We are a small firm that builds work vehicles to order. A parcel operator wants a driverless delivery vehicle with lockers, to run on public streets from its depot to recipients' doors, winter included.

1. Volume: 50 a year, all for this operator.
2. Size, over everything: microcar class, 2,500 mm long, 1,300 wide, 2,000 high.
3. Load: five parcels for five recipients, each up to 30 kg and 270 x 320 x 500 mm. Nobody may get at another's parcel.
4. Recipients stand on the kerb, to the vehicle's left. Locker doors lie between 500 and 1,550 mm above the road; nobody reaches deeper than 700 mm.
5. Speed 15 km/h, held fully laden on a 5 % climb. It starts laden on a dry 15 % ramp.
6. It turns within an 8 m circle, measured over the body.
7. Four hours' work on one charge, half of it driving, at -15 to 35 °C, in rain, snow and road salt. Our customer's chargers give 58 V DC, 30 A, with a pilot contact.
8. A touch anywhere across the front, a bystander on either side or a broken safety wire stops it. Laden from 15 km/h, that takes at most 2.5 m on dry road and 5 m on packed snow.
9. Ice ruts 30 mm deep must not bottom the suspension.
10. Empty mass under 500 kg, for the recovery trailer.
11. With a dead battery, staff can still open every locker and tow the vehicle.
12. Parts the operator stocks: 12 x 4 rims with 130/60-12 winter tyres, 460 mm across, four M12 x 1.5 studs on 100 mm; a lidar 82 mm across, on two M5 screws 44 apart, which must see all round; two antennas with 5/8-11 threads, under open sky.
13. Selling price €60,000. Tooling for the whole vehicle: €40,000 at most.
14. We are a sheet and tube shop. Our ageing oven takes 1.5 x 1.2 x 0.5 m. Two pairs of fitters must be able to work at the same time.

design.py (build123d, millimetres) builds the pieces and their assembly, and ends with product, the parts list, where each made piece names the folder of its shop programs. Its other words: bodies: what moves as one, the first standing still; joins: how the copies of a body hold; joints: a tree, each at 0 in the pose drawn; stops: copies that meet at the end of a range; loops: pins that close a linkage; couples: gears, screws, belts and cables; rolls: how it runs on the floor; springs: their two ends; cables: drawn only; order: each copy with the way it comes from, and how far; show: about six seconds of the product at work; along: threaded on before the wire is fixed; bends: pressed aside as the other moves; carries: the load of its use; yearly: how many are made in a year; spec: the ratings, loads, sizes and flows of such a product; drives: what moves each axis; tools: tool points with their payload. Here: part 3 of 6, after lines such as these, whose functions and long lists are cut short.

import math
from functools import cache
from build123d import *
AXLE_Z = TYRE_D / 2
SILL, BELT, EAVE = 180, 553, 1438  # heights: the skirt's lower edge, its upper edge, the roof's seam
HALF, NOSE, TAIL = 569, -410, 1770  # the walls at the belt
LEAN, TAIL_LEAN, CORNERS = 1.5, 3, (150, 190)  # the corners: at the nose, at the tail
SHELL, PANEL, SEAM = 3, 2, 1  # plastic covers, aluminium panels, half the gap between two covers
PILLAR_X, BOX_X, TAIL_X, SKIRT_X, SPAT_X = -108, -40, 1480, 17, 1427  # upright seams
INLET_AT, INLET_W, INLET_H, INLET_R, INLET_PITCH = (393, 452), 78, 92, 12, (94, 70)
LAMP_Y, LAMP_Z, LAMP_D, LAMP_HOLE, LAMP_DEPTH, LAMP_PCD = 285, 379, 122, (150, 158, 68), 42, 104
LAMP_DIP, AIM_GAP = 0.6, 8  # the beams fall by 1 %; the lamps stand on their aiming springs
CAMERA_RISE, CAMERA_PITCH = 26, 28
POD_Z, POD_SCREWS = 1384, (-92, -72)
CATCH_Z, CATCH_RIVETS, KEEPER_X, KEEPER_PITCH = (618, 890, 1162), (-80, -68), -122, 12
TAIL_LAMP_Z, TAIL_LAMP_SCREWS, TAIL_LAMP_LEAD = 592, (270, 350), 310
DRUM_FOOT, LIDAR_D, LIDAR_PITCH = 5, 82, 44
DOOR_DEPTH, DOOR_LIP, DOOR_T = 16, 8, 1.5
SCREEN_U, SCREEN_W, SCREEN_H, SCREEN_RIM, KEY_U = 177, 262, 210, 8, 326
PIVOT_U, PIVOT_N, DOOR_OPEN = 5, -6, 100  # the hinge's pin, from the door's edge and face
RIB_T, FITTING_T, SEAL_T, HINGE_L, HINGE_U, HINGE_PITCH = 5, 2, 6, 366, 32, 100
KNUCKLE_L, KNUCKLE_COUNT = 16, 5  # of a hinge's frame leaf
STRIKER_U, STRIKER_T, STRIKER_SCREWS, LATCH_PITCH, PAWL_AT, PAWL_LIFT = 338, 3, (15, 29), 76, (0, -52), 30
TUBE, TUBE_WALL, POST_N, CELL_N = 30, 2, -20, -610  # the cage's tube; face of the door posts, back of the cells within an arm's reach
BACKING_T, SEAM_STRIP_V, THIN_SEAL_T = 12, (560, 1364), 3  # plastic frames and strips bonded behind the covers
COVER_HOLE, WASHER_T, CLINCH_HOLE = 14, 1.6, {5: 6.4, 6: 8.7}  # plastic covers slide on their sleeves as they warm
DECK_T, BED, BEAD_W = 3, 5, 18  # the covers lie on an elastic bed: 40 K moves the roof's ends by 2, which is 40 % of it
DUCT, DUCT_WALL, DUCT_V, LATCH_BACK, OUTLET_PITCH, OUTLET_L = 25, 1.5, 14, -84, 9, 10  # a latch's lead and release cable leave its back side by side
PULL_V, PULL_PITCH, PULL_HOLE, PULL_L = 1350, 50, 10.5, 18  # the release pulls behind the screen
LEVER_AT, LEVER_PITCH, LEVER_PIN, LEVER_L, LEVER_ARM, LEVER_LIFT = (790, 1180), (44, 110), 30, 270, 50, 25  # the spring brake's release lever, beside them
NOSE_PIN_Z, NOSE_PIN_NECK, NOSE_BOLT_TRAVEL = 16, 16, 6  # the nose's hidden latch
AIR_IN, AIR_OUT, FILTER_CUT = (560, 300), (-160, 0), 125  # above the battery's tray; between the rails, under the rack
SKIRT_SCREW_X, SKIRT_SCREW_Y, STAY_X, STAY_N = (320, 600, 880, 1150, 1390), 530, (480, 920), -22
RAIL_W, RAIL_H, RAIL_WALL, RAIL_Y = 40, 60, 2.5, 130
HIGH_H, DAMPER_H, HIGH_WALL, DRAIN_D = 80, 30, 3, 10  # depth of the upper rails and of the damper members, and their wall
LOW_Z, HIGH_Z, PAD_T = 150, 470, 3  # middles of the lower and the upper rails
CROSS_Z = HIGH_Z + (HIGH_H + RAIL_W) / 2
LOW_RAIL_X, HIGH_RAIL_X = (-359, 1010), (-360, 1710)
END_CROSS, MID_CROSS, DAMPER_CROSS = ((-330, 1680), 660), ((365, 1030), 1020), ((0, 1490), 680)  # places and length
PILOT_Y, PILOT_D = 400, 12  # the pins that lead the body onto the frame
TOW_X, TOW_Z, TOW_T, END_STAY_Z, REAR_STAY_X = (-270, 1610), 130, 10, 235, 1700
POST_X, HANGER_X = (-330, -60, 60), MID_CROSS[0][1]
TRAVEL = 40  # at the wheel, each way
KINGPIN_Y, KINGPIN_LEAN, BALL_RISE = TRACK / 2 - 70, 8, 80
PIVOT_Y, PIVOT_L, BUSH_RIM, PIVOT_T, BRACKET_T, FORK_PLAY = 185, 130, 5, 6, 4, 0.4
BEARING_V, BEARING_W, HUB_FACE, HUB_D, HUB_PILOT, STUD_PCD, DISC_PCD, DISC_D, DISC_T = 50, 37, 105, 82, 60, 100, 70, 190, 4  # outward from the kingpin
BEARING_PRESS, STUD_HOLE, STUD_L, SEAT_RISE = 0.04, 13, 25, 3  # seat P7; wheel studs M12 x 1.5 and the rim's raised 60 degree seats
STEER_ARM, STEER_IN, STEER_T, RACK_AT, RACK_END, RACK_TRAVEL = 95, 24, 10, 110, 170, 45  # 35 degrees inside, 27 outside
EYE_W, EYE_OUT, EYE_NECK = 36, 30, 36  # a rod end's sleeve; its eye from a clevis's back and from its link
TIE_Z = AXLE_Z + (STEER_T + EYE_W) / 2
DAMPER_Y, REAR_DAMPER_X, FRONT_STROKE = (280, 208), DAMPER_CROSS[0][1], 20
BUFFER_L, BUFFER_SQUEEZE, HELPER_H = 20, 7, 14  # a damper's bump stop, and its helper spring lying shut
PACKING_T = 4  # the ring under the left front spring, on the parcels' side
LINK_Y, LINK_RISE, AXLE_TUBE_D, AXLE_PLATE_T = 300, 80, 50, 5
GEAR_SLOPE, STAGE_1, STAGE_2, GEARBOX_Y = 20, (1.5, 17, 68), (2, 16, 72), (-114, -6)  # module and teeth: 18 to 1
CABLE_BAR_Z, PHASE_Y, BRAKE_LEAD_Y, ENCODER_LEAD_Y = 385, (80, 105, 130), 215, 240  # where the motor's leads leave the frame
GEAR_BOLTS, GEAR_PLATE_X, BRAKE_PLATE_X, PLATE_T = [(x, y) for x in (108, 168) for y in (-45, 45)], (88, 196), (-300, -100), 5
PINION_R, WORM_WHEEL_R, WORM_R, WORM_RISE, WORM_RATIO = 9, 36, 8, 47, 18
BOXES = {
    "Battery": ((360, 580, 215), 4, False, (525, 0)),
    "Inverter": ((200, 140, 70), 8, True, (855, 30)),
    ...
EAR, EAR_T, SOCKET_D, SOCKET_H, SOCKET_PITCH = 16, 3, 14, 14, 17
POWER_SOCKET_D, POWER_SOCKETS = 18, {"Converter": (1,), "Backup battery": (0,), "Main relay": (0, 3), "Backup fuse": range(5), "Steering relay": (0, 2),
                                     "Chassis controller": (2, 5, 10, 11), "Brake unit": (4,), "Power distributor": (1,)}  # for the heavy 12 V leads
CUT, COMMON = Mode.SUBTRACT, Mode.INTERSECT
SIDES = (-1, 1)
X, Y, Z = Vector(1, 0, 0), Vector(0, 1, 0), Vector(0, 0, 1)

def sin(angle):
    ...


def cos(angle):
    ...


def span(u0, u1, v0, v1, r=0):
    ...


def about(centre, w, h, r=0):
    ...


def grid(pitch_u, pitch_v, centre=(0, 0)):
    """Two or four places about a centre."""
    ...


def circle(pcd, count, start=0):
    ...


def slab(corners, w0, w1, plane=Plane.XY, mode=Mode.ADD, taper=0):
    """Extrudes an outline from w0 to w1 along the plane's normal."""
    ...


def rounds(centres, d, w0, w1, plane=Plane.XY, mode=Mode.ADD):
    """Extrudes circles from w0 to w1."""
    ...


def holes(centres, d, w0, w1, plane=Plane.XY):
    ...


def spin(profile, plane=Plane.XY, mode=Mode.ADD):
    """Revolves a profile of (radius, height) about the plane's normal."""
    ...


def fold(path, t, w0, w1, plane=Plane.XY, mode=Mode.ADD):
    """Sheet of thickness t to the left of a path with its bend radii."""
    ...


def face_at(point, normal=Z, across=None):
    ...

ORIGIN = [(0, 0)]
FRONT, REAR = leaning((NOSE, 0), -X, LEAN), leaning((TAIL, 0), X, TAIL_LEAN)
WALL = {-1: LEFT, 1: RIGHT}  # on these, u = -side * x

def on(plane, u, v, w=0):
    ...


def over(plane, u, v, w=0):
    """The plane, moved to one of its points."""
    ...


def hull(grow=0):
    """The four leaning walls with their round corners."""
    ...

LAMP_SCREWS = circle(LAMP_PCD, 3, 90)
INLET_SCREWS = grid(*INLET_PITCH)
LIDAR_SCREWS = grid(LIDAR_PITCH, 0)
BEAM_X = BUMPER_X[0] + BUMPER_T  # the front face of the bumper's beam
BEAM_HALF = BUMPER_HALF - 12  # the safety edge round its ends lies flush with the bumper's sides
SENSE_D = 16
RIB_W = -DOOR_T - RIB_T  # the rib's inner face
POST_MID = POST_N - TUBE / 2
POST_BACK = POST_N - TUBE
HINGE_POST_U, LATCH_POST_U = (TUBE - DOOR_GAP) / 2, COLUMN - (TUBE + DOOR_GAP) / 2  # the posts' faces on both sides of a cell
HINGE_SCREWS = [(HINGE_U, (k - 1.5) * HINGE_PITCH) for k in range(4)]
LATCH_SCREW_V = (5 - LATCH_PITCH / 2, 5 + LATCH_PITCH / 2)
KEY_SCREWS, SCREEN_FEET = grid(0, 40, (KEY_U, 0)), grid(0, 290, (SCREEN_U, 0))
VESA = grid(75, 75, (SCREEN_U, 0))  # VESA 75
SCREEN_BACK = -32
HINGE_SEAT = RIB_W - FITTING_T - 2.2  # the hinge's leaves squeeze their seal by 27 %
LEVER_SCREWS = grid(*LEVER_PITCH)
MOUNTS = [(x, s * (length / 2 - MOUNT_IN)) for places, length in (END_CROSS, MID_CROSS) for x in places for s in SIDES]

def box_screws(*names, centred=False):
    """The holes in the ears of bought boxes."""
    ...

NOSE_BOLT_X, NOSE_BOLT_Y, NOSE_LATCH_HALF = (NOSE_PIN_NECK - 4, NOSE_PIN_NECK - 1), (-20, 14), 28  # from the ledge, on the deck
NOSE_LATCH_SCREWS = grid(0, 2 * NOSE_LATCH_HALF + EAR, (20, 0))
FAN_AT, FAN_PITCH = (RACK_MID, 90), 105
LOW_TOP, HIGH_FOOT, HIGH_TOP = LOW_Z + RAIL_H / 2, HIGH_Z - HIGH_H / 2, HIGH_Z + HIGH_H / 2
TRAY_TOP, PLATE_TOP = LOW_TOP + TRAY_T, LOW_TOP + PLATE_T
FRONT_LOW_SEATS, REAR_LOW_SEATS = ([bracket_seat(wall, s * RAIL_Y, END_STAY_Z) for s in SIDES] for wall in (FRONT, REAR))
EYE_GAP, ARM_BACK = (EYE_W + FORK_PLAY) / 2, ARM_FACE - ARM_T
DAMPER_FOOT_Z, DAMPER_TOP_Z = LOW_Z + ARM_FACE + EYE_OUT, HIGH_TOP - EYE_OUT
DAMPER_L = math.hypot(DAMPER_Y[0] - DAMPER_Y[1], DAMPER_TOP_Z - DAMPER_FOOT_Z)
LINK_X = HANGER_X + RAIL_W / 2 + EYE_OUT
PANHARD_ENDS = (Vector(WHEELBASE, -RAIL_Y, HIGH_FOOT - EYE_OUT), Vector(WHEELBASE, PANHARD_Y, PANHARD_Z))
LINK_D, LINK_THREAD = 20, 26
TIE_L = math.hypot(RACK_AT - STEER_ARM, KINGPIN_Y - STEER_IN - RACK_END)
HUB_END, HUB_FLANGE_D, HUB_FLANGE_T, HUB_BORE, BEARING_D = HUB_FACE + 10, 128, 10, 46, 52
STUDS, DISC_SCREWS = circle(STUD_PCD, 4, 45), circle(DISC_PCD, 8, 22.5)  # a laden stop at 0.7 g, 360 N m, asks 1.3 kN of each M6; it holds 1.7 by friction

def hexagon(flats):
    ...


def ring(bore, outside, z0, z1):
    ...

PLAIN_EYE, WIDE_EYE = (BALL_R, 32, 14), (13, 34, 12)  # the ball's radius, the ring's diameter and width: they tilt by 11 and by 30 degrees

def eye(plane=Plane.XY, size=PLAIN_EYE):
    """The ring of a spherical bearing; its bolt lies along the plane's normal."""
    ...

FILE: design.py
def eye_ball(size):
    with BuildPart() as ball:
        Sphere(size[0])
        rounds(ORIGIN, 14, -EYE_W / 2, EYE_W / 2)
        holes(ORIGIN, 10.1, -EYE_W / 2, EYE_W / 2)
    return ball.part


def rod_end(size):
    with BuildPart() as end:
        rounds(ORIGIN, 12, size[0] + 2, EYE_NECK + 20, Plane.YZ)
        eye(size=size)
    return end.part


def make_eye_ball():
    return eye_ball(PLAIN_EYE)


def make_rod_end():
    return rod_end(PLAIN_EYE)


def make_tie_rod_end_ball():
    return eye_ball(WIDE_EYE)


def make_tie_rod_end():
    """At full droop and inner lock it tilts by 19 degrees."""
    return rod_end(WIDE_EYE)


SEAT_Z, SPRING_OD, PISTON_Z = (61, DAMPER_L - 36), 62, 84  # z runs from the lower eye to the upper one
COIL_Z = SEAT_Z[0] + HELPER_H


def damper_tube(stroke):
    """In bump its top squeezes the buffer by 35 %, with 1.6 kN; the piston reaches the floor only at 2.7 times the laden wheel's load in front, and 4 behind."""
    top, floor = SEAT_Z[1] - BUFFER_L + BUFFER_SQUEEZE - stroke, PISTON_Z - 6 - stroke
    with BuildPart() as tube:
        spin([(0, 13), (6, 13), (6, 22), (17.5, 24), (17.5, SEAT_Z[0] - 6), (32, SEAT_Z[0] - 6), (32, SEAT_Z[0]), (17.5, SEAT_Z[0]), (17.5, top), (6.05, top),
              (6.05, top - 14), (15.5, top - 14), (15.5, PISTON_Z + 10 + stroke), (6.05, PISTON_Z + 10 + stroke), (6.05, PISTON_Z + 6 + stroke), (14, PISTON_Z + 6 + stroke), (14, floor), (0, floor)])
        eye(Plane.YZ)
    return tube.part


def make_front_damper():
    return damper_tube(FRONT_STROKE)


def make_rear_damper():
    return damper_tube(TRAVEL)


def make_damper_rod():
    top = SEAT_Z[1]
    with BuildPart() as rod:
        spin([(0, PISTON_Z - 6), (13.95, PISTON_Z - 6), (13.95, PISTON_Z + 6), (6, PISTON_Z + 6), (6, top), (32, top), (32, top + 6), (6, top + 8), (6, DAMPER_L - 13), (0, DAMPER_L - 13)])
        eye(face_at((0, 0, DAMPER_L), X, Y))
    return rod.part


def make_bump_stop():
    top = SEAT_Z[1]
    with BuildPart() as buffer:
        spin([(6, top - BUFFER_L), (13, top - BUFFER_L), (16, top), (6, top)])
    return buffer.part


def make_helper_spring():
    """Flat wire, 50 free and shut from 150 N on: it only keeps the main spring seated when the wheel hangs."""
    return ring(SPRING_OD - 22, SPRING_OD, SEAT_Z[0], COIL_Z)


def make_packing_ring():
    """Lies between the helper spring and the left front spring."""
    return ring(36, SPRING_OD, COIL_Z, COIL_Z + PACKING_T)


def coil(wire, turns, foot=COIL_Z):
    radius, height = (SPRING_OD - wire) / 2, SEAT_Z[1] - foot - wire
    with BuildPart() as spring:
        with BuildLine():
            path = Helix(height / turns, height, radius, center=(0, 0, foot + wire / 2))
        with BuildSketch(face_at(path @ 0, path % 0)):
            Circle(wire / 2)
        sweep(is_frenet=True)
    return spring.part


# Both springs are 194 long as fitted, with 30 kg of parcels; the left front one is drawn 190 long on its packing ring, which lifts the body there by 6. Together they give 23 kN m a radian in roll: the laden body leans 6.5 degrees at 1 g.
# It would tip at 0.55 g; the chassis controller limits speed against steering angle to 0.3 g, which is 10 km/h on full lock.
def make_front_spring():
    return coil(11, 7)  # 158 N/mm, which is 35 at the wheel; 207 free; the full payload takes 6 of the wheel's travel


def make_packed_spring():
    return coil(11, 7, COIL_Z + PACKING_T)  # the front spring, on its packing ring


def make_rear_spring():
    return coil(9, 8)  # 55 N/mm, 207 free; the full payload takes 7 of the travel


# ---------------------------------------------------------------- bought: steering gear about the rack's middle
PINION_X = 11 + PINION_R
WORM_X = PINION_X + WORM_WHEEL_R + WORM_R
WORM = face_at((WORM_X, 0, WORM_RISE), Y, X)
ALONG_Y = face_at((0, 0, 0), Y, X)  # u = x, v = -z
GEAR_FOOT = PLATE_TOP - TIE_Z


def make_steering_housing():
    pinion, bolts = [(PINION_X, 0)], [(x - RACK_AT, y) for x, y in GEAR_BOLTS]
    with BuildPart() as housing:
        rounds(ORIGIN, 38, -80, 80, ALONG_Y)
        slab(span(-16, 72, -58, 58, 10), GEAR_FOOT, GEAR_FOOT + 20)
        slab(span(-14, 40, -20, 20, 6), GEAR_FOOT, WORM_RISE - 15)
        rounds(pinion, 2 * WORM_WHEEL_R + 14, WORM_RISE - 19, WORM_RISE + 19)
        rounds(pinion, 46, WORM_RISE, WORM_RISE + 36)  # the angle sensor
        rounds(ORIGIN, 34, -40, 46, WORM)
        holes(ORIGIN, 22.1, -80, 80, ALONG_Y)
        holes(pinion, 2 * PINION_R, -24, WORM_RISE + 24)
        holes(pinion, 2 * WORM_WHEEL_R + 4, WORM_RISE - 10, WORM_RISE + 10)
        holes(ORIGIN, 2 * WORM_R, -34, 46, WORM)
        holes(bolts, 10, GEAR_FOOT, GEAR_FOOT + 20)
    return housing.part


def make_steering_rack():
    half = [(11, 80 + RACK_TRAVEL), (15, 80 + RACK_TRAVEL), (15, RACK_END + 7), (10.5, RACK_END + 7), (8.5, RACK_END + 4), (0, RACK_END + 4)]
    with BuildPart() as rack:
        spin([(r, -z) for r, z in half[::-1]] + half, ALONG_Y)
        with Locations((0, RACK_END, 0), (0, -RACK_END, 0)):
            Sphere(10.05, mode=CUT)
    return rack.part


def make_steering_pinion():
    with BuildPart() as pinion:
        rounds(ORIGIN, 2 * PINION_R - 0.1, -23.9, WORM_RISE + 23.9)
        rounds(ORIGIN, 2 * WORM_WHEEL_R - 0.1, WORM_RISE - 8, WORM_RISE + 8)
    return pinion.part


def make_steering_motor():
    with BuildPart() as motor:
        spin([(WORM_R, 46), (38, 46), (38, 166, 6), (0, 166), (0, 160), (WORM_R, 160), (WORM_R, 152), (33, 152), (33, 142), (22.5, 142), (22.5, 68), (33, 68), (33, 56), (WORM_R, 56)])
    return motor.part


def make_steering_rotor():
    shaft = WORM_R - 0.05
    with BuildPart() as rotor:
        spin([(0, -33.9), (shaft, -33.9), (shaft, 68), (22, 68), (22, 142), (shaft, 142), (shaft, 159.9), (0, 159.9)])
    return rotor.part


def make_bellows():
    wall = [(19, 68), (19, 82)] + [(24 if k % 2 else 16, 82 + 4.75 * k) for k in range(1, 16)] + [(15.1, 158), (15.1, 168)]
    with BuildPart() as bellows:
        spin(wall + [(r + 2, z) for r, z in wall[::-1]])
    return bellows.part


def make_tie_rod():
    end = TIE_L - EYE_NECK
    with BuildPart() as rod:
        Sphere(10)
        rounds(ORIGIN, 11, 0, end - 32)
        slab(hexagon(18), end - 34, end)
        holes(ORIGIN, 12, end - LINK_THREAD, end)
    return rod.part


# ---------------------------------------------------------------- bought: transaxle about the axle's middle
PITCH_R = [[module * teeth / 2 for teeth in pair] for module, *pair in (STAGE_1, STAGE_2)]  # pinion and wheel of each stage
RATIO_1, RATIO_2 = STAGE_1[2] / STAGE_1[1], STAGE_2[2] / STAGE_2[1]
GEAR_WAY = Vector(-cos(GEAR_SLOPE), 0, sin(GEAR_SLOPE))
COUNTER_AT, MOTOR_AT = GEAR_WAY * sum(PITCH_R[1]), GEAR_WAY * (sum(PITCH_R[0]) + sum(PITCH_R[1]))
CASE_WALL, CASE_MID = 16, sum(GEARBOX_Y) / 2
ROOM_Y = (GEARBOX_Y[0] + CASE_WALL, GEARBOX_Y[1] - CASE_WALL)
MOTOR_END, BRAKE_END = 190, 232
AXLE_END, DRUM_FACE, WHEEL_CYLINDER = 420, KINGPIN_Y + HUB_FACE, -62
WHEEL_BEARING_Y = AXLE_END - 27


def make_gear_case():
    shafts = [(p.X, -p.Z) for p in (Vector(), COUNTER_AT, MOTOR_AT)]
    with BuildPart() as case:
        for shaft, d in zip(shafts, (170, 124, 70)):
            rounds([shaft], d, *GEARBOX_Y, ALONG_Y)
        rounds(shafts[2:], 150, GEARBOX_Y[1] - 10, GEARBOX_Y[1], ALONG_Y)
        rounds([shafts[1]], 16, -shafts[1][1], -shafts[1][1] + 80, face_at((0, CASE_MID - shafts[1][1], 0)))  # breather
        for shaft, d, seat in zip(shafts, (154, 110, 44), (68, 40, 40)):
            holes([shaft], d, *ROOM_Y, ALONG_Y)
            holes([shaft], seat, ROOM_Y[0] - 12, ROOM_Y[1] + 12, ALONG_Y)
        holes(shafts[:1], 30, *GEARBOX_Y, ALONG_Y)
        holes(shafts[2:], 20, CASE_MID, GEARBOX_Y[1], ALONG_Y)
    return case.part


def gear_shaft(*discs, end=ROOM_Y[1] + 11.9):
    """Gears as their pitch cylinders (radius, from, to) on a shaft of 17."""
    with BuildPart() as shaft:
        rounds(ORIGIN, 17, ROOM_Y[0] - 11.9, end)
        for radius, z0, z1 in discs:
            rounds(ORIGIN, 2 * radius - 0.2, z0, z1)
    return shaft.part


def make_input_pinion():
    return gear_shaft((PITCH_R[0][0], ROOM_Y[1] - 24, ROOM_Y[1] - 0.2), end=GEARBOX_Y[1])


def make_countershaft():
    return gear_shaft((PITCH_R[0][1], ROOM_Y[1] - 22, ROOM_Y[1] - 4), (PITCH_R[1][0], ROOM_Y[0] + 0.2, ROOM_Y[0] + 26))


def make_differential():
    (y0, y1), mid, r = ROOM_Y, CASE_MID, PITCH_R[1][1] - 0.1
    with BuildPart() as cage:
        spin([(12.6, y0 - 11.9), (20, y0 - 11.9), (20, y0 + 0.2), (24, y0 + 0.2), (24, y0 + 4), (r, y0 + 4), (r, y0 + 22), (35, y0 + 22), (35, y1 - 6), (24, y1 - 6), (24, y1 - 0.2), (20, y1 - 0.2),
              (20, y1 + 11.9), (12.6, y1 + 11.9), (12.6, mid + 22), (28, mid + 22), (28, mid - 22), (12.6, mid - 22)])
        for way in SIDES:  # the two bevel planets on their pin
            spin([(0, 0), (4, 0), (4, 15), (9.5, 15), (13.5, 22), (13.5, 29), (0, 29)], face_at((0, 0, mid), X * way))
    return cage.part


def half_shaft(start):
    """From its bevel gear in the differential to the wheel's flange."""
    face = DRUM_FACE - 5
    with BuildPart() as shaft:
        spin([(0, start + 10), (14.5, start + 10), (21.5, start + 14), (21.5, start + 21.9), (12.5, start + 21.9), (12.5, face - 14), (20, face - 8), (HUB_FLANGE_D / 2, face - 8), (HUB_FLANGE_D / 2, face),
              (HUB_PILOT / 2, face), (HUB_PILOT / 2, DRUM_FACE + 9), (HUB_PILOT / 2 - 1, DRUM_FACE + 10), (0, DRUM_FACE + 10)])
        rounds(STUDS, 12, face, DRUM_FACE + STUD_L)  # four M12 x 1.5 on a circle of 100
    return shaft.part


def make_left_shaft():
    return half_shaft(-CASE_MID)


def make_right_shaft():
    return half_shaft(CASE_MID)


def axle_tube(start):
    r = AXLE_TUBE_D / 2
    with BuildPart() as tube:
        spin([(r - 4, start), (50, start), (50, start + 8), (r, start + 8), (r, AXLE_END - 45), (33, AXLE_END - 35), (33, AXLE_END), (BEARING_D / 2, AXLE_END), (BEARING_D / 2, WHEEL_BEARING_Y), (r - 4, WHEEL_BEARING_Y)])
    return tube.part


def make_left_axle_tube():
    return axle_tube(-GEARBOX_Y[0])


def make_right_axle_tube():
    return axle_tube(GEARBOX_Y[1])


def make_gear_bearing():
    return ring(17.1, 40, 0, 12)  # 6203


def make_cage_bearing():
    return ring(40.1, 68, 0, 12)


def make_axle_bearing():
    return ring(25.1, BEARING_D, 0, 15)  # 6205


def make_axle_seal():
    with BuildPart() as seal:
        spin([(12, 0), (15, 0), (17, 5), (23, 5), (23, 0), (BEARING_D / 2 + 0.15, 0), (BEARING_D / 2 + 0.15, 8), (12, 8), (14, 4)])  # both lips press on the shaft
    return seal.part


def make_brake_shoes():
    with BuildPart() as plate:
        spin([(20, AXLE_END), (94, AXLE_END), (94, AXLE_END + 3), (82.6, AXLE_END + 3), (82.6, AXLE_END + 38), (74, AXLE_END + 38), (74, AXLE_END + 3), (20, AXLE_END + 3)])
        slab(about((0, 0), 200, 30), AXLE_END + 3, AXLE_END + 40, mode=CUT)
        rounds([(WHEEL_CYLINDER, AXLE_END + 13)], 22, -38, 38, Plane.XZ)  # the wheel cylinder
    return plate.part


def make_brake_drum():
    with BuildPart() as drum:
        spin([(HUB_PILOT / 2, DRUM_FACE - 5), (83, DRUM_FACE - 5), (83, AXLE_END + 5), (90, AXLE_END + 5), (90, DRUM_FACE, 4), (HUB_PILOT / 2, DRUM_FACE)])
        holes(STUDS, 12.5, DRUM_FACE - 5, DRUM_FACE)
    return drum.part


TERMINAL_BOX = (60, 150)


def make_motor_housing():
    start = GEARBOX_Y[1]
    with BuildPart() as housing:
        spin([(20, start), (75, start), (75, start + 12), (68, start + 12), (68, MOTOR_END - 12), (75, MOTOR_END - 12), (75, MOTOR_END), (20, MOTOR_END), (20, MOTOR_END - 14), (62, MOTOR_END - 14), (62, start + 14), (20, start + 14)])
        with Locations((0, 0, (start + MOTOR_END) / 2)):
            with PolarLocations(71, 20):
                Box(8, 4, MOTOR_END - start - 24)
        slab(span(-92, -64, -24, 24, 3), *TERMINAL_BOX)
    return housing.part


def make_motor_stator():
    with BuildPart() as stator:
        spin([(44, 14), (57, 14, 5), (57, 34), (62, 34), (62, 150), (57, 150), (57, 170, 5), (44, 170), (40.5, 150), (40.5, 34)])
    return stator.part


def make_motor_rotor():
    with BuildPart() as rotor:
        spin([(0, GEARBOX_Y[1]), (8.5, GEARBOX_Y[1]), (8.5, 8.2), (13, 8.2), (13, 34), (40, 34), (40, 150), (13, 150), (13, MOTOR_END - 14.2), (8.5, MOTOR_END - 14.2), (8.5, MOTOR_END + 8),
              (48, MOTOR_END + 8), (48, MOTOR_END + 14), (8.5, MOTOR_END + 14), (8.5, BRAKE_END + 4), (0, BRAKE_END + 4)])  # with the parking brake's disc
    return rotor.part


RELEASE = Plane.XY.offset(MOTOR_END + 28).rotated((0, 0, 20))  # the brake's release arm points to -v, and is pulled to -u
RELEASE_ARM, SHEATH_STOP = 92, (-72, -52)

def make_parking_brake():
    """The release cable's sheath stops on a bracket of the brake itself, so that the axle's travel doesn't pull the wire."""
    with BuildPart() as brake:
        spin([(12, MOTOR_END), (62, MOTOR_END), (62, BRAKE_END, 3), (12, BRAKE_END), (12, MOTOR_END + 14.3), (52, MOTOR_END + 14.3), (52, MOTOR_END + 7.7), (12, MOTOR_END + 7.7)])
        slab(span(-5, 5, -RELEASE_ARM - 8, -56, 3), -4, 4, RELEASE)
        slab([(-20, -50), (SHEATH_STOP[1] - 2, 10 - RELEASE_ARM), (SHEATH_STOP[1] - 2, -RELEASE_ARM), (SHEATH_STOP[0] + 4, -RELEASE_ARM), (-52, -20)], -3, 3, RELEASE)
        rounds(ORIGIN, 14, *SHEATH_STOP, face_at(on(RELEASE, 0, -RELEASE_ARM), RELEASE.x_dir))
    return brake.part


def make_motor_encoder():
    with BuildPart() as encoder:
        spin([(10, BRAKE_END), (26, BRAKE_END), (26, BRAKE_END + 14, 2), (0, BRAKE_END + 14), (0, BRAKE_END + 6), (10, BRAKE_END + 6)])
    return encoder.part


# ---------------------------------------------------------------- bought: door fittings, in the door's own frame
HEEL_U = PIVOT_U - PIVOT_U * cos(DOOR_OPEN) - (-PIVOT_N - DOOR_T - FITTING_T) * sin(DOOR_OPEN)  # where the door leaf's heel comes to rest


HINGE_KNUCKLES = [(v - KNUCKLE_L / 2, v + KNUCKLE_L / 2) for v in ((k / (KNUCKLE_COUNT - 1) - 0.5) * (HINGE_L - KNUCKLE_L) for k in range(KNUCKLE_COUNT))]
POST_SCREWS = [(v, POST_MID) for _, v in HINGE_SCREWS]


def make_hinge_frame_leaf():
    """100 N on the open door's edge puts 6.7 kN on the heel, which the pin bears in eight sections with 67 MPa."""
    half, pin, side = HINGE_L / 2, [(PIVOT_U, PIVOT_N)], HINGE_POST_U
    with BuildPart() as leaf:
        slab(span(HEEL_U, side + 2, POST_N, HINGE_SEAT), -half, half, Plane.XZ)
        slab(span(side, side + 2, POST_BACK + 4, POST_N), KNUCKLE_L - half, half - KNUCKLE_L, Plane.XZ)
        for w0, w1 in HINGE_KNUCKLES:
            rounds(pin, 8, w0, w1, Plane.XZ)
            slab(span(HEEL_U, PIVOT_U + 3, PIVOT_N - 5, PIVOT_N), w0, w1, Plane.XZ)
        rounds(pin, 4, -half, half, Plane.XZ)
        holes(POST_SCREWS, 4.5, side, side + 2, Plane.YZ)
    return leaf.part


def make_hinge_door_leaf():
    half, pin = HINGE_L / 2, [(PIVOT_U, PIVOT_N)]
    with BuildPart() as leaf:
        slab(span(PIVOT_U + 4.5, HINGE_U + 9, RIB_W - FITTING_T, RIB_W), -half, half, Plane.XZ)
        for (_, start), (end, _) in zip(HINGE_KNUCKLES, HINGE_KNUCKLES[1:]):
            between = (start + 0.2, end - 0.2, Plane.XZ)
            slab(span(PIVOT_U, HINGE_U, RIB_W - FITTING_T, RIB_W), *between)
            rounds(pin, 8, *between)
            slab(span(0, PIVOT_U, -DOOR_T - FITTING_T, -DOOR_T), *between)  # the heel
        holes(pin, 4.1, -half, half, Plane.XZ)
        for screw in HINGE_SCREWS:  # the door is set to its gap by 1 each way
            slab(about(screw, 6.5, 4.5, 2), RIB_W - FITTING_T, RIB_W, mode=CUT)
    return leaf.part


def make_latch_case():
    u0, u1 = LATCH_POST_U - 27, LATCH_POST_U
    with BuildPart() as case:
        slab(span(-24, 34, LATCH_BACK, POST_N - 2, 2), u0, u1, Plane.YZ)
        slab(span(LATCH_SCREW_V[0] - 8, LATCH_SCREW_V[1] + 8, POST_MID - 10, POST_MID + 10, 3), u1 - 2, u1, Plane.YZ)
        slab(span(-22.8, 32.8, LATCH_BACK + 1.2, POST_N - 3.2), u0 + 1.2, u1 - 2, Plane.YZ, CUT)
        slab(span(u0 + 2, u1 - 2.5, -3, 3), POST_N - 5, POST_N, mode=CUT)
        rounds([PAWL_AT], 4, u0, u1, Plane.YZ)
        rounds([(STRIKER_U, -14)], 15, LATCH_BACK, LATCH_BACK + 24)  # the motor
        slab(about((STRIKER_U, -15), 20, 15, 2), LATCH_BACK + 24, LATCH_BACK + 46)  # its gears and cam
        rounds([(20, -70)], 12, u0 - 6, u0, Plane.YZ)  # opens the door from inside
        rounds(grid(0, OUTLET_PITCH, (u1 - DUCT / 2, DUCT_V)), 7, LATCH_BACK - OUTLET_L, LATCH_BACK)  # the lead's sleeve, and the stop of the release cable's sheath
        holes([(v, POST_MID) for v in LATCH_SCREW_V], 4.5, u1 - 2, u1, Plane.YZ)
    return case.part


def make_latch_pawl():
    """Its pin lies on the striker's line, so that a pull on the door doesn't turn it; the striker pushes it aside by its ramp."""
    w = PAWL_AT[1]
    with BuildPart() as pawl:
        slab([(-5, w - 5, 4), (11, w - 5, 5), (11, -27, 3), (4, -27), (-4, -37.5), (-4, -38.7), (5, -38.7, 1), (5, w + 5, 1), (-5, w + 5, 4)], STRIKER_U - 2.5, STRIKER_U + 2.5, Plane.YZ)
        holes([PAWL_AT], 4.1, STRIKER_U - 3, STRIKER_U + 3, Plane.YZ)
    return pawl.part


def make_release_pull():
    """A knob on a Bowden cable, for staff: it opens a locker, or frees the nose, without any power."""
    with BuildPart() as pull:
        spin([(0, -PULL_L), (5, -PULL_L), (5, 0), (8, 0), (8, 4), (3, 4), (3, 18), (13, 22), (13, 28, 3), (0, 28)])
    return pull.part


LEVER_SWITCH = (-26, 0, 16)


def make_lever_case():
    """Holds the ratchet, a switch that reports the lifted lever, and the stop of the cable's sheath."""
    pin, tail = [(0, LEVER_PIN)], -LEVER_ARM - 16
    with BuildPart() as case:
        slab(about((0, 0), LEVER_PITCH[0] + 16, LEVER_PITCH[1] + 26, 6), 0, EAR_T)
        slab([(tail, 0), (40, 0), (40, 76, 16), (-24, 76, 16), (tail, 62, 10)], -10, 10, Plane.YZ)
        slab([(tail + 3, EAR_T), (37, EAR_T), (37, 80), (-12, 80), (-12, 70), (tail + 3, 57)], -4.1, 4.1, Plane.YZ, CUT)
        rounds(pin, 8, -10, 10, Plane.YZ)
        slab(span(LEVER_SWITCH[0], -9, -14, 14), 0, 2 * LEVER_SWITCH[2])
        rounds([(0, -LEVER_ARM)], 10, -PULL_L, 0)
        holes(LEVER_SCREWS, 5.5, 0, EAR_T)
    return case.part


def make_release_lever():
    """Lifted with 20 N, it draws the cable by 21 with 100 N, and stays on its ratchet until the button in its end is pressed."""
    tip, arm = LEVER_PIN + LEVER_L, -LEVER_ARM - 5
    with BuildPart() as lever:
        slab([(10, LEVER_PIN - 10, 8), (10, tip - 100), (-10, tip - 100), (-10, LEVER_PIN + 10, 6), (arm, LEVER_PIN + 5, 4), (arm, LEVER_PIN - 5, 4)], -4, 4, Plane.YZ)
        spin([(0, tip - 110), (14, tip - 110, 2), (14, tip, 4), (6, tip), (6, tip + 8, 2), (0, tip + 8)])
        holes([(0, LEVER_PIN)], 8.1, -4, 4, Plane.YZ)
    return lever.part


def make_nose_latch():
    """Holds the nose's foot until the pull behind the screen is drawn; the nose can't tip over it, as its sides lie under the cap. Its switch feels the pin."""
    half = NOSE_LATCH_HALF
    with BuildPart() as case:
        slab(span(6, 38, -half, half, 3), 0, 2 * NOSE_PIN_Z)
        slab(span(10, 30, -half - EAR, half + EAR, 4), 0, EAR_T)
        holes([(0, NOSE_PIN_Z)], 17, 6, 33, Plane.YZ)
        slab(span(NOSE_BOLT_X[0] - 0.1, NOSE_BOLT_X[1] + 0.1, NOSE_BOLT_Y[0], NOSE_BOLT_Y[1] + NOSE_BOLT_TRAVEL), NOSE_PIN_Z - 13.1, NOSE_PIN_Z + 13.1, mode=CUT)
        rounds([(NOSE_BOLT_X[0], NOSE_PIN_Z)], 7, -half - 2, -half, Plane.XZ)  # the stop of the cable's sheath
        holes(NOSE_LATCH_SCREWS, 5.5, 0, EAR_T)
    return case.part


def make_nose_bolt():
    """Sprung; the pin's cone pushes it aside."""
    with BuildPart() as bolt:
        slab(span(*NOSE_BOLT_Y, NOSE_PIN_Z - 13, NOSE_PIN_Z + 13), *NOSE_BOLT_X, Plane.YZ)
        slab(span(-15, 3.5, NOSE_PIN_Z - 9, NOSE_PIN_Z + 9, 2), *NOSE_BOLT_X, Plane.YZ, CUT)
    return bolt.part


def make_nose_pin():
    neck = NOSE_PIN_NECK
    with BuildPart() as pin:
        spin([(0, -9), (3, -9), (3, neck), (7, neck), (7, neck + 2), (2, neck + 14), (0, neck + 14)])
        slab(hexagon(13), 0, 4)
    return pin.part


def make_key_barrel():
    with BuildPart() as barrel:
        spin([(5.05, 1), (8, 1, 0.5), (8, POST_BACK + 2), (5.05, POST_BACK + 2)], face_at((KEY_U, 0, 0)))
        slab(about((KEY_U, 0), 20, 52, 6), RIB_W - FITTING_T, RIB_W)
        holes([(KEY_U, 0)], 10.1, POST_BACK, 1)
        holes(KEY_SCREWS, 4.5, RIB_W - FITTING_T, RIB_W)
    return barrel.part


def make_key_cam():
    with BuildPart() as cam:
        rounds([(KEY_U, 0)], 10, POST_BACK - 1, 1)
        slab(span(KEY_U - 8, KEY_U + 23, -8, 8, 6), POST_BACK - 3.3, POST_BACK - 0.3)
        slab(about((KEY_U, 0), 1.5, 7), -10, 1, mode=CUT)
    return cam.part


GLASS = (211, 158)  # 10.4 inch


def make_screen():
    with BuildPart() as screen:
        slab(about((SCREEN_U, 0), SCREEN_W, SCREEN_H, 3), 0, 3)
        slab(about((SCREEN_U, 0), SCREEN_W - 2 * SCREEN_RIM, SCREEN_H - 2 * SCREEN_RIM, 3), SCREEN_BACK, 0)
        slab(about((SCREEN_U, 0), GLASS[0] + 2, GLASS[1] + 2), 1, 3, mode=CUT)
        holes(VESA, 4, SCREEN_BACK, SCREEN_BACK + 8)
    return screen.part


def make_screen_glass():
    with BuildPart() as glass:
        slab(about((SCREEN_U, 0), *GLASS), 1, 2.6)
    return glass.part


CATCH_T = 1.5


def make_catch():
    """A toggle catch along the vehicle's x; its lever hooks over the keeper."""
    x0, x1 = KEEPER_X - 8, CATCH_RIVETS[1] + 8
    with BuildPart() as catch:
        slab(span(PILLAR_X + 6, x1, -8, 8, 2), 0, CATCH_T)
        fold([(x1, 0.5), (x1, 10, 5), (x0 + 6, 10, 4), (x0 + 3, 4)], 1.5, -11, 11, Plane.XZ)
        for side in SIDES:
            slab(span(PILLAR_X + 8, x1 - 4, 1, 9), side * 7, side * 8, Plane.XZ)
        holes([(x, 0) for x in CATCH_RIVETS], 3.2, 0, CATCH_T)
    return catch.part


def make_keeper():
    with BuildPart() as keeper:
        slab(about((KEEPER_X, 0), 12, KEEPER_PITCH + 10, 2), 0, CATCH_T)
        slab([(KEEPER_X + 1, 0), (KEEPER_X + 6, 0), (KEEPER_X + 6, 8.5), (KEEPER_X + 1, 8.5)], -2.5, 2.5, Plane.XZ)
        holes(grid(0, KEEPER_PITCH, (KEEPER_X, 0)), 3.2, 0, CATCH_T)
    return keeper.part


# ---------------------------------------------------------------- bought: sensors, lamps and electrics
def make_lidar():
    r = LIDAR_D / 2
    with BuildPart() as lidar:
        spin([(0, 0), (r + 2, 0), (r + 2, 16, 2), (4, 16), (4, 80), (r + 1, 80), (r + 1, 92, 4), (0, 94)])
        holes(LIDAR_SCREWS, 5, 0, 10)
    return lidar.part


def make_lidar_window():
    return ring(LIDAR_D - 4, LIDAR_D, 16, 80)


def make_lidar_rotor():
    with BuildPart() as rotor:
        spin(span(4.05, 34, 16.1, 79.9))
        for side in SIDES:  # sender and receiver
            slab(span(22, 40, side * 3, side * 24), 28, 68, mode=CUT)
    return rotor.part


ANTENNA_STUD = 15.875  # 5/8-11


def make_antenna_base():
    with BuildPart() as base:
        spin([(ANTENNA_STUD / 2, 0), (48, 0), (52, 8), (67, 13), (69, 18), (ANTENNA_STUD / 2, 18)])
    return base.part


def make_antenna_dome():
    with BuildPart() as dome:
        spin([(0, 18), (69, 18), (52, 31, 60), (0, 36)])
    return dome.part


def make_antenna_bolt():
    with BuildPart() as bolt:
        rounds(ORIGIN, ANTENNA_STUD, -23, 0)
        rounds(ORIGIN, 30, 0, 2.4)
        slab(hexagon(24), 2.4, 12.4)
    return bolt.part


CAMERA_L = 40


def make_camera():
    with BuildPart() as camera:
        slab(about((0, 0), 50, 50, 3), 0, CAMERA_L - 10)
        for v in range(-21, 22, 7):  # cooling grooves
            for side in SIDES:
                slab(about((side * 23, v), 6, 3), 4, CAMERA_L, mode=CUT)
            slab(about((0, v), 50, 3), CAMERA_L - 12, CAMERA_L, mode=CUT)
        rounds(ORIGIN, 38, 0, CAMERA_L + 4)
        holes(grid(CAMERA_PITCH, 0), 3, 0, 8)
    return camera.part


def make_camera_lens():
    with BuildPart() as lens:
        spin([(0, CAMERA_L + 4), (16.5, CAMERA_L + 4), (16.5, CAMERA_L + 8), (11, CAMERA_L + 13, 14), (0, CAMERA_L + 15)])
    return lens.part


def make_pod():
    """A side sensor along the vehicle's x, screwed to the pillar."""
    x0, x1 = PILLAR_X - 42, BOX_X - 20
    with BuildPart() as pod:
        slab(span(x0, x1, -26, 26, 5), 0, 4)
        slab([(x0 + 6, 4), (x1 - 4, 4), (x1 - 8, 26, 6), (PILLAR_X + 5, 32), (x0 + 10, 32, 4)], -21, 21, Plane.XZ)
        slab(about((PILLAR_X + 5, 0), 2, 44), 26, 33, mode=CUT)  # the seam between its two heads
        rounds([(PILLAR_X - 12, 0)], 18, 10, 33)
        holes([(x, 0) for x in POD_SCREWS], 4, 0, 10)
    return pod.part


def make_headlamp():
    r = LAMP_D / 2
    with BuildPart() as lamp:
        spin([(0, -28), (36, -28, 8), (42, 0), (r, 0), (r, 32), (r - 5, 32), (r - 8, 20), (30, 12), (0, 10)])
        for (u, v), d in (((0, 24), 36), ((0, -26), 40), ((-34, 0), 20), ((34, 0), 20)):  # projectors
            spin([(0, 8), (d / 2, 8), (d / 2, 28, d / 3), (0, 28)], face_at((u, v, 0)))
        holes(LAMP_SCREWS, 5, 0, 10)
    return lamp.part


def make_aiming_spring():
    """13 free, 5.7 N/mm: it holds the lamp against its screw, a turn of which tips the beam by 1 %."""
    return ring(7, 9, -AIM_GAP, 0)


def make_headlamp_lens():
    r = LAMP_D / 2 - 3
    with BuildPart() as lens:
        spin([(r, 32), (r - 20, 39, 80), (0, 41), (0, 38.5), (r - 20, 36.5, 80), (r - 6, 32)])
    return lens.part


def tail_lamp(side):
    """Wraps round the tail's corner; drawn on the tail's plane."""
    inner, road = side * (TAIL_LAMP_SCREWS[0] - 30), REAR.location.inverse()
    with BuildPart() as lamp:
        add(road * hull(12))
        add(road * hull(), mode=CUT)
        slab(span(TAIL - 100, TAIL + 50, *sorted((inner, side * HALF * 1.1))), TAIL_LAMP_Z - 30, TAIL_LAMP_Z + 30, Plane(road), COMMON)
        holes([(side * y, TAIL_LAMP_Z) for y in TAIL_LAMP_SCREWS], 4, 0, 10)
    return lamp.part


def make_tail_lamp_left():
    return tail_lamp(-1)


def make_tail_lamp_right():
    return tail_lamp(1)


def make_stop_button():
    with BuildPart() as button:  # for a panel hole of 22.5
        spin([(0, -26), (11, -26), (11, 0), (15, 0), (15, 6), (9, 6), (9, 11), (20, 11), (20, 19, 5), (0, 23)])
    return button.part


CONTACT_L, GLAND_L, KEY_GLANDS = 46, 10, grid(0, 20)


def contact_box(glands):
    """The contacts lie potted in a closed box, whose collar seals on the skirt; each lead leaves by a gland."""
    with BuildPart() as block:
        rounds(ORIGIN, 32, -12, 0)
        slab(about((0, 0), 36, 46, 5), -CONTACT_L, -12)
        for u, v in glands:
            gland = face_at((u, v, -CONTACT_L), -Z)
            slab(hexagon(15), 0, 4, gland)
            spin([(0, 0), (6.5, 0), (6.5, GLAND_L, 3), (0, GLAND_L)], gland)
        holes(ORIGIN, 22, -25, 0)
    return block.part


def make_stop_contact():
    return contact_box(ORIGIN)


def make_key_contact():
    return contact_box(KEY_GLANDS)


INLET_BACK, FLAP_PIN, FLAP_W, FLAP_H = -70, (32, -0.75), INLET_W - 10, INLET_H - 10


def make_inlet():
    flange = -SHELL - BACKING_T
    with BuildPart() as inlet:
        slab(about((0, 0), INLET_W + 32, INLET_H + 4, 8), flange - 3, flange)
        slab(about((0, 0), INLET_W - 1, INLET_H - 1, INLET_R - 0.5), flange, -3)
        spin([(0, INLET_BACK), (16, INLET_BACK), (28, INLET_BACK + 24), (28, flange), (0, flange)])
        holes(ORIGIN, 46, -30, -3)
        rounds(ORIGIN, 38, -30, -8)  # the insulator: two sleeve contacts and the pilot lie 10 deep in it, dead until the charge relay closes
        holes(circle(20, 3, 90), 5, -30, -8)
        slab(span(-FLAP_W / 2 - 0.3, FLAP_W / 2 + 0.3, FLAP_PIN[0] - 6, FLAP_H / 2 + 1.5, 6), -12, -3, mode=CUT)  # the flap's heel swings in here
        for side in SIDES:
            slab(about((side * (FLAP_W / 2 + 2), FLAP_PIN[0]), 3.4, 5), -3, 1.5)
            rounds([FLAP_PIN], 2.5, side * (FLAP_W / 2 - 6), side * (FLAP_W / 2 + 2), Plane.YZ)
        holes(INLET_SCREWS, 4.5, flange - 3, flange)
    return inlet.part


def make_inlet_flap():
    with BuildPart() as flap:
        slab(about((0, 0), FLAP_W, FLAP_H, 7), -3, 1.5)
        fillet(flap.edges().group_by(Axis.Z)[-1], 0.8)
        holes([FLAP_PIN], 2.6, -FLAP_W, FLAP_W, Plane.YZ)
    return flap.part


def make_safety_edge():
    """Runs along the beam and round both its ends; a broken strip or lead stops the vehicle like a touch."""
    front, back, half = BEAM_X - SENSE_D, BEAM_X + RAIL_W, BEAM_HALF + SENSE_D - 3
    with BuildPart() as edge:
        fold([(back, half), (front, half, SENSE_D + 1), (front, -half, SENSE_D + 1), (back, -half)], SENSE_D, -SENSE_D / 2, SENSE_D / 2)
    return edge.part


def filter_frame():
    """Snaps into its cut-out from below; louvres with a mat behind them."""
    half = FILTER_CUT / 2
    slab(about((0, 0), 150, 150, 6), -16, 0)
    slab(about((0, 0), FILTER_CUT, FILTER_CUT, 2), 0, DECK_T + 3)
    for side in SIDES:
        slab([(side * (half - 1), DECK_T), (side * (half + 0.8), DECK_T), (side * half, DECK_T + 3), (side * (half - 1), DECK_T + 3)], -20, 20, Plane.XZ)
    slab(about((0, 0), FILTER_CUT - 6, FILTER_CUT - 6), -8, DECK_T + 3, mode=CUT)
    for u in range(-54, 50, 12):
        slab([(u, -8), (u + 8, -8), (u + 16, -16), (u + 8, -16)], 3 - half, half - 3, Plane.XZ, CUT)


def make_exit_filter():
    with BuildPart() as grille:
        filter_frame()
    return grille.part


FILTER_FAN_H = 52


def make_filter_fan():
    with BuildPart() as fan:
        filter_frame()
        slab(about((0, 0), FILTER_CUT - 2, FILTER_CUT - 2, 2), DECK_T + 3, FILTER_FAN_H)
        holes(ORIGIN, 114, DECK_T + 3, FILTER_FAN_H - 2)
        rounds(ORIGIN, 44, 20, FILTER_FAN_H)
        with Locations((0, 0, 34)):
            with PolarLocations(37, 7):
                Box(35, 22, 1.5, rotation=(40, 0, 0))
        for r in range(24, 56, 8):  # its guard
            spin(span(r, r + 6, FILTER_FAN_H - 2, FILTER_FAN_H), mode=CUT)
        for size in ((118, 3), (3, 118)):
            slab(about((0, 0), *size), FILTER_FAN_H - 2, FILTER_FAN_H)
    return fan.part


def make_filter_mat():
    with BuildPart() as mat:
        slab(about((0, 0), FILTER_CUT - 6, FILTER_CUT - 6), -8, 0)
    return mat.part


def make_key_switch():
    with BuildPart() as switch:  # for a panel hole of 22.5
        spin([(0, -26), (11, -26), (11, 0), (15, 0), (15, 4, 1), (0, 4)])
        slab(about((0, 0), 1.5, 8), -8, 4, mode=CUT)
    return switch.part


def make_fan():
    with BuildPart() as fan:
        slab(about((0, 0), 120, 120, 6), 0, 25)
        holes(ORIGIN, 114, 0, 25)
        rounds(ORIGIN, 44, 0, 23)
        with Locations((0, 0, 12)):
            with PolarLocations(39, 7):
                Box(39, 22, 1.5, rotation=(40, 0, 0))
        holes(grid(FAN_PITCH, FAN_PITCH), 3.9, 0, 25)
    return fan.part


GUARD_T = 1.6


def make_fan_guard():
    with BuildPart() as guard:
        for d in range(24, 115, 15):
            spin(about((d / 2, GUARD_T / 2), GUARD_T, GUARD_T))
        for angle in (45, -45):
            slab(about((0, 0), FAN_PITCH / cos(45), GUARD_T), 0, GUARD_T, Plane.XY.rotated((0, 0, angle)))
        rounds(grid(FAN_PITCH, FAN_PITCH), 10, 0, GUARD_T)
        holes(grid(FAN_PITCH, FAN_PITCH), 5.2, 0, GUARD_T)
    return guard.part


def box_sockets(name):
    """Sockets on the lid, in one or two rows along its rear edge."""
    (length, width, _), count, _, _ = BOXES[name]
    rows = 1 if width / count >= SOCKET_PITCH else 2
    return [(length / 2 - 14 - 22 * (k % rows), (k // rows + 0.5) * width / math.ceil(count / rows) - width / 2) for k in range(count)]


def bought_box(name):
    (length, width, height), _, fins, _ = BOXES[name]
    with BuildPart() as box:
        slab(about((0, 0), length, width, 5), 0, height)
        slab(about((0, 0), length + 2 * EAR, width - 16, 4), 0, EAR_T)
        holes(box_screws(name, centred=True), 9 if name == "Battery" else 5.5, 0, EAR_T)
        for k, (u, v) in enumerate(box_sockets(name)):  # each with its plug and key
            r = (POWER_SOCKET_D if k in POWER_SOCKETS.get(name, ()) else SOCKET_D) / 2
            spin([(0, 0), (r, 0), (r, SOCKET_H / 2), (r - 1.5, SOCKET_H / 2), (r - 1.5, SOCKET_H), (0, SOCKET_H)], face_at((u, v, height)))
            rounds([(u + r - 1, v)], 4, height, height + SOCKET_H - 2)
        if fins:
            land = length / 2 + 14 - min(u for u, _ in box_sockets(name))
            with Locations((-land / 2, 0, height)):
                with GridLocations(0, 12, 1, int(width // 12) - 1):
                    Box(length - land, 8, 28, mode=CUT)
        if name == "Backup battery":  # the caps of its two fuses, on the plus terminal
            for (u, v), size in zip(box_sockets(name), ((44, 24), (26, 14))):
                slab(about((u - 40, v), *size, 3), height, height + 12)
        if name == "Battery":  # its handles, on the side by which it slides out
            for u in (-100, 100):
                fold([(u - 60, -width / 2), (u - 60, -width / 2 - 36, 14), (u + 60, -width / 2 - 36, 14), (u + 60, -width / 2)], 8, 110, 126)
        if name == "Service switch":  # its key
            rounds(ORIGIN, 26, -14, 0)
            slab(about((0, 0), 34, 10, 4), -32, -14)
        if name == "Speaker":  # its cone faces the deck's holes
            spin([(0, 0), (42, 0), (12, 18), (0, 14)], mode=CUT)
        if name == "Brake unit":  # its reservoir
            spin([(0, height), (32, height), (32, height + 56, 8), (18, height + 56), (18, height + 70), (0, height + 70)], face_at((-20, 0, 0)))
    return box.part


# ---------------------------------------------------------------- where each copy sits, what holds it, and when it goes in
# Screws that have no lock nut are set with thread locker, except those in plastic; the wheel nuts lock on their cones.
PLACES, BODIES = {}, {"frame": []}
ORDER, JOINS, JOINTS, LOOPS, STOPS, COUPLES, DRIVES, SPRINGS, BENDS, ROLLING = ([] for _ in range(10))
HAND = {-1: "left", 1: "right"}
HOME = Plane.XY


def put(piece, *planes, body="frame"):
    """Places copies of a piece on a body, and gives their names."""
    spots = PLACES.setdefault(piece, [])
    names = [f"{piece}-{len(spots) + k + 1}" for k in range(len(planes))]
    spots += [plane.location for plane in planes]
    BODIES.setdefault(body, []).extend(names)
    return names


def join(how, copies, others):
    JOINS.extend([a, b, how] for a in copies for b in others)


def step(steps, copies, way=None, travel=100, **more):
    steps.append({"put": copies, **({"from": way, "travel": travel} if way else {}), **more})
    return copies


def group(steps, name, own, way=None, travel=100, **more):
    steps.append({"group": name, "steps": own})
    step(steps, ["@" + name], way, travel, **more)


def fasten(steps, piece, plane, centres, w, way=1, body="frame", travel=40, then=()):
    """Screws or nuts that bear on the plane at w, and come from the side that way names; then is the rest of their way."""
    out = plane.z_dir * way
    placed = put(piece, *[face_at(on(plane, u, v, w), out) for u, v in centres], body=body)
    return step(steps, placed, path=[out * travel, *then]) if then else step(steps, placed, out, travel)


def clinch(steps, d, plane, centres, w, way, sheet):
    join("press", fasten(steps, f"Clinch nut M{d}", plane, centres, w, way, travel=15), sheet)


def cover_screws(steps, plane, centres, w, way=1, under="Cover sleeve", **path):
    fasten(steps, under, plane, centres, w, way, **path)
    fasten(steps, "Cover screw", plane, centres, w + way * WASHER_T, way, **path)


def clip(steps, host, out, along, *points, then=()):
    join("glue", step(steps, put("Cable clip", *[face_at(p, out, along) for p in points]), path=[out * 25, *then]), host)


def eye_bolt(plane, grip, body, steps=ORDER):
    """An M10 bolt through an eye, with its lock nut."""
    fasten(steps, "Eye bolt", plane, ORIGIN, grip[1], body=body, travel=62)
    fasten(steps, "Lock nut M10", plane, ORIGIN, grip[0], -1, body, 20)


def joint(name, kind, parent, at, axis, **more):
    JOINTS.append({"name": name, "type": kind, "on": parent, "moves": name, "at": at, "axis": axis, **more})


def ball_loop(a, b, at, axis):
    LOOPS.append({"between": [a, b], "at": at, "axis": axis, "type": "ball"})


def level(z):
    return HOME.offset(z)


CLEVIS_GRIP = (-EYE_GAP - BRACKET_T, EYE_GAP + BRACKET_T)
AXLE_GRIP = (-EYE_GAP - AXLE_PLATE_T, EYE_GAP + AXLE_PLATE_T)


def lay_frame():
    """The steel weldment, MIG welded in a jig, dip primed inside and out, and powder coated."""
    along = lambda piece, xs, z: put(piece, *[face_at((sum(xs) / 2, s * RAIL_Y, z), X, Y) for s in SIDES])
    across = lambda piece, xs, z: put(piece, *[face_at((x, 0, z), Y, -X) for x in xs])
    low = step(ORDER, along("Low rail", LOW_RAIL_X, LOW_Z))
    member = step(ORDER, across("Low member", [HANGER_X], LOW_Z), X)
    join("weld", member, low)
    posts = [put("Frame post", *[face_at((x, s * RAIL_Y, (LOW_TOP + HIGH_FOOT) / 2), Z, X * s) for x in POST_X]) for s in SIDES]
    hangers = put("Hanger", *[face_at((HANGER_X, s * LINK_Y, (LOW_TOP + HIGH_TOP) / 2), Z, X * s) for s in SIDES])
    step(ORDER, posts[0] + posts[1] + hangers, Z)
    join("weld", hangers, member)
    bar = step(ORDER, put("Cable bar", over(HOME, HANGER_X, 0, CABLE_BAR_Z)), X)
    join("weld", bar, hangers)
    for piece, z in (("Tray", LOW_TOP), ("Gear plate", LOW_TOP), ("Brake plate", LOW_TOP)):
        join("weld", step(ORDER, put(piece, level(z)), Z, 400), low)
    high = step(ORDER, along("High rail", HIGH_RAIL_X, HIGH_Z), Z)
    join("weld", step(ORDER, put("Cable tray", HOME), Z), high)
    ends, middles = across("End member", END_CROSS[0], CROSS_Z), across("Middle member", MID_CROSS[0], CROSS_Z)
    dampers = across("Damper member", DAMPER_CROSS[0], HIGH_TOP + DAMPER_H / 2)
    join("weld", step(ORDER, ends + middles + dampers, Z), high)
    join("weld", hangers, middles[1:])
    for k, side in enumerate(SIDES):
        join("weld", posts[k], [low[k], high[k]])
        join("weld", step(ORDER, put("Rail plate", face_at((LOW_RAIL_X[0], side * RAIL_Y, LOW_Z), -X, Y)), -X), [low[k]])
        brackets = step(ORDER, put("Pivot bracket", *[face_at((0, side * PIVOT_Y, AXLE_Z + s * BALL_RISE), X, Y * side) for s in SIDES]), Y * side, 200)
        join("weld", brackets[:1], [low[k]])
        join("weld", brackets[1:], posts[k][1:])
        links = step(ORDER, put("Clevis", *[face_at((LINK_X, side * LINK_Y, AXLE_Z + s * LINK_RISE), Y, X) for s in SIDES]), X)
        tops = step(ORDER, put("Clevis", face_at((0, side * DAMPER_Y[1], DAMPER_TOP_Z), X, -Z), face_at((REAR_DAMPER_X, side * LINK_Y, DAMPER_TOP_Z), Y, -Z)), -Z, 60)
        for clevis, seat in zip(links + tops, (member[0], hangers[k], *dampers)):
            join("weld", [clevis], [seat])
        join("weld", step(ORDER, put("Stay", *[skirt_floor(side, x) for x in STAY_X]), Y * side, 450), [low[k]])
        join("weld", step(ORDER, put("Front stay", FRONT_LOW_SEATS[1 - k]), -X), posts[k][:1])
        join("weld", step(ORDER, put("Rear stay", REAR_LOW_SEATS[k]), -Z), [high[k]])
        join("weld", step(ORDER, put("Tow eye", face_at((TOW_X[0], side * (RAIL_Y + RAIL_W / 2), TOW_Z), Z * side, X)), Y * side), [low[k]])
        join("weld", step(ORDER, put("Tow eye", face_at((TOW_X[1], side * RAIL_Y, HIGH_FOOT), Y, X)), -Z), [high[k]])
    for x, seat in zip(MID_CROSS[0], middles):
        join("weld", step(ORDER, put("Pilot pin", over(HOME, x, PILOT_Y, BELT - PAD_T)), Z), [seat])
    join("weld", step(ORDER, put("Clevis", face_at(PANHARD_ENDS[0], X, -Z)), -Z, 60), high[:1])
    clip(ORDER, bar, Z, X, *[(HANGER_X, y, CABLE_BAR_Z) for y in (*PHASE_Y, BRAKE_LEAD_Y, ENCODER_LEAD_Y)], then=[X * 60, Z * -400])
    for side, (post, *_) in zip(SIDES, posts):
        clip(ORDER, [post], X, Y, (POST_X[0] + RAIL_W / 2, side * RAIL_Y, on(FRONT, 0, LAMP_Z, -LAMP_DEPTH - 28).Z))
    for piece, (xs, _), members in (("End pad", END_CROSS, ends), ("Middle pad", MID_CROSS, middles)):
        for pad, seat in zip(put(piece, *[face_at((x, 0, BELT - PAD_T), Z, X) for x in xs]), members):
            join("glue", step(ORDER, [pad], Z), [seat])
    for (x, y), seat in zip(MOUNTS, [member for member in ends + middles for _ in SIDES]):
        join("glue", step(ORDER, put("Mount spacer", over(HOME, x, y, BELT - PAD_T)), Z), [seat])


def skirt_floor(side, x):
    """The lower flange of a skirt as seen from below: v points outward."""
    down = Vector(0, side * sin(2 * LEAN), -cos(2 * LEAN))
    return face_at(on(WALL[side], -side * x, SILL), down, X * -side)
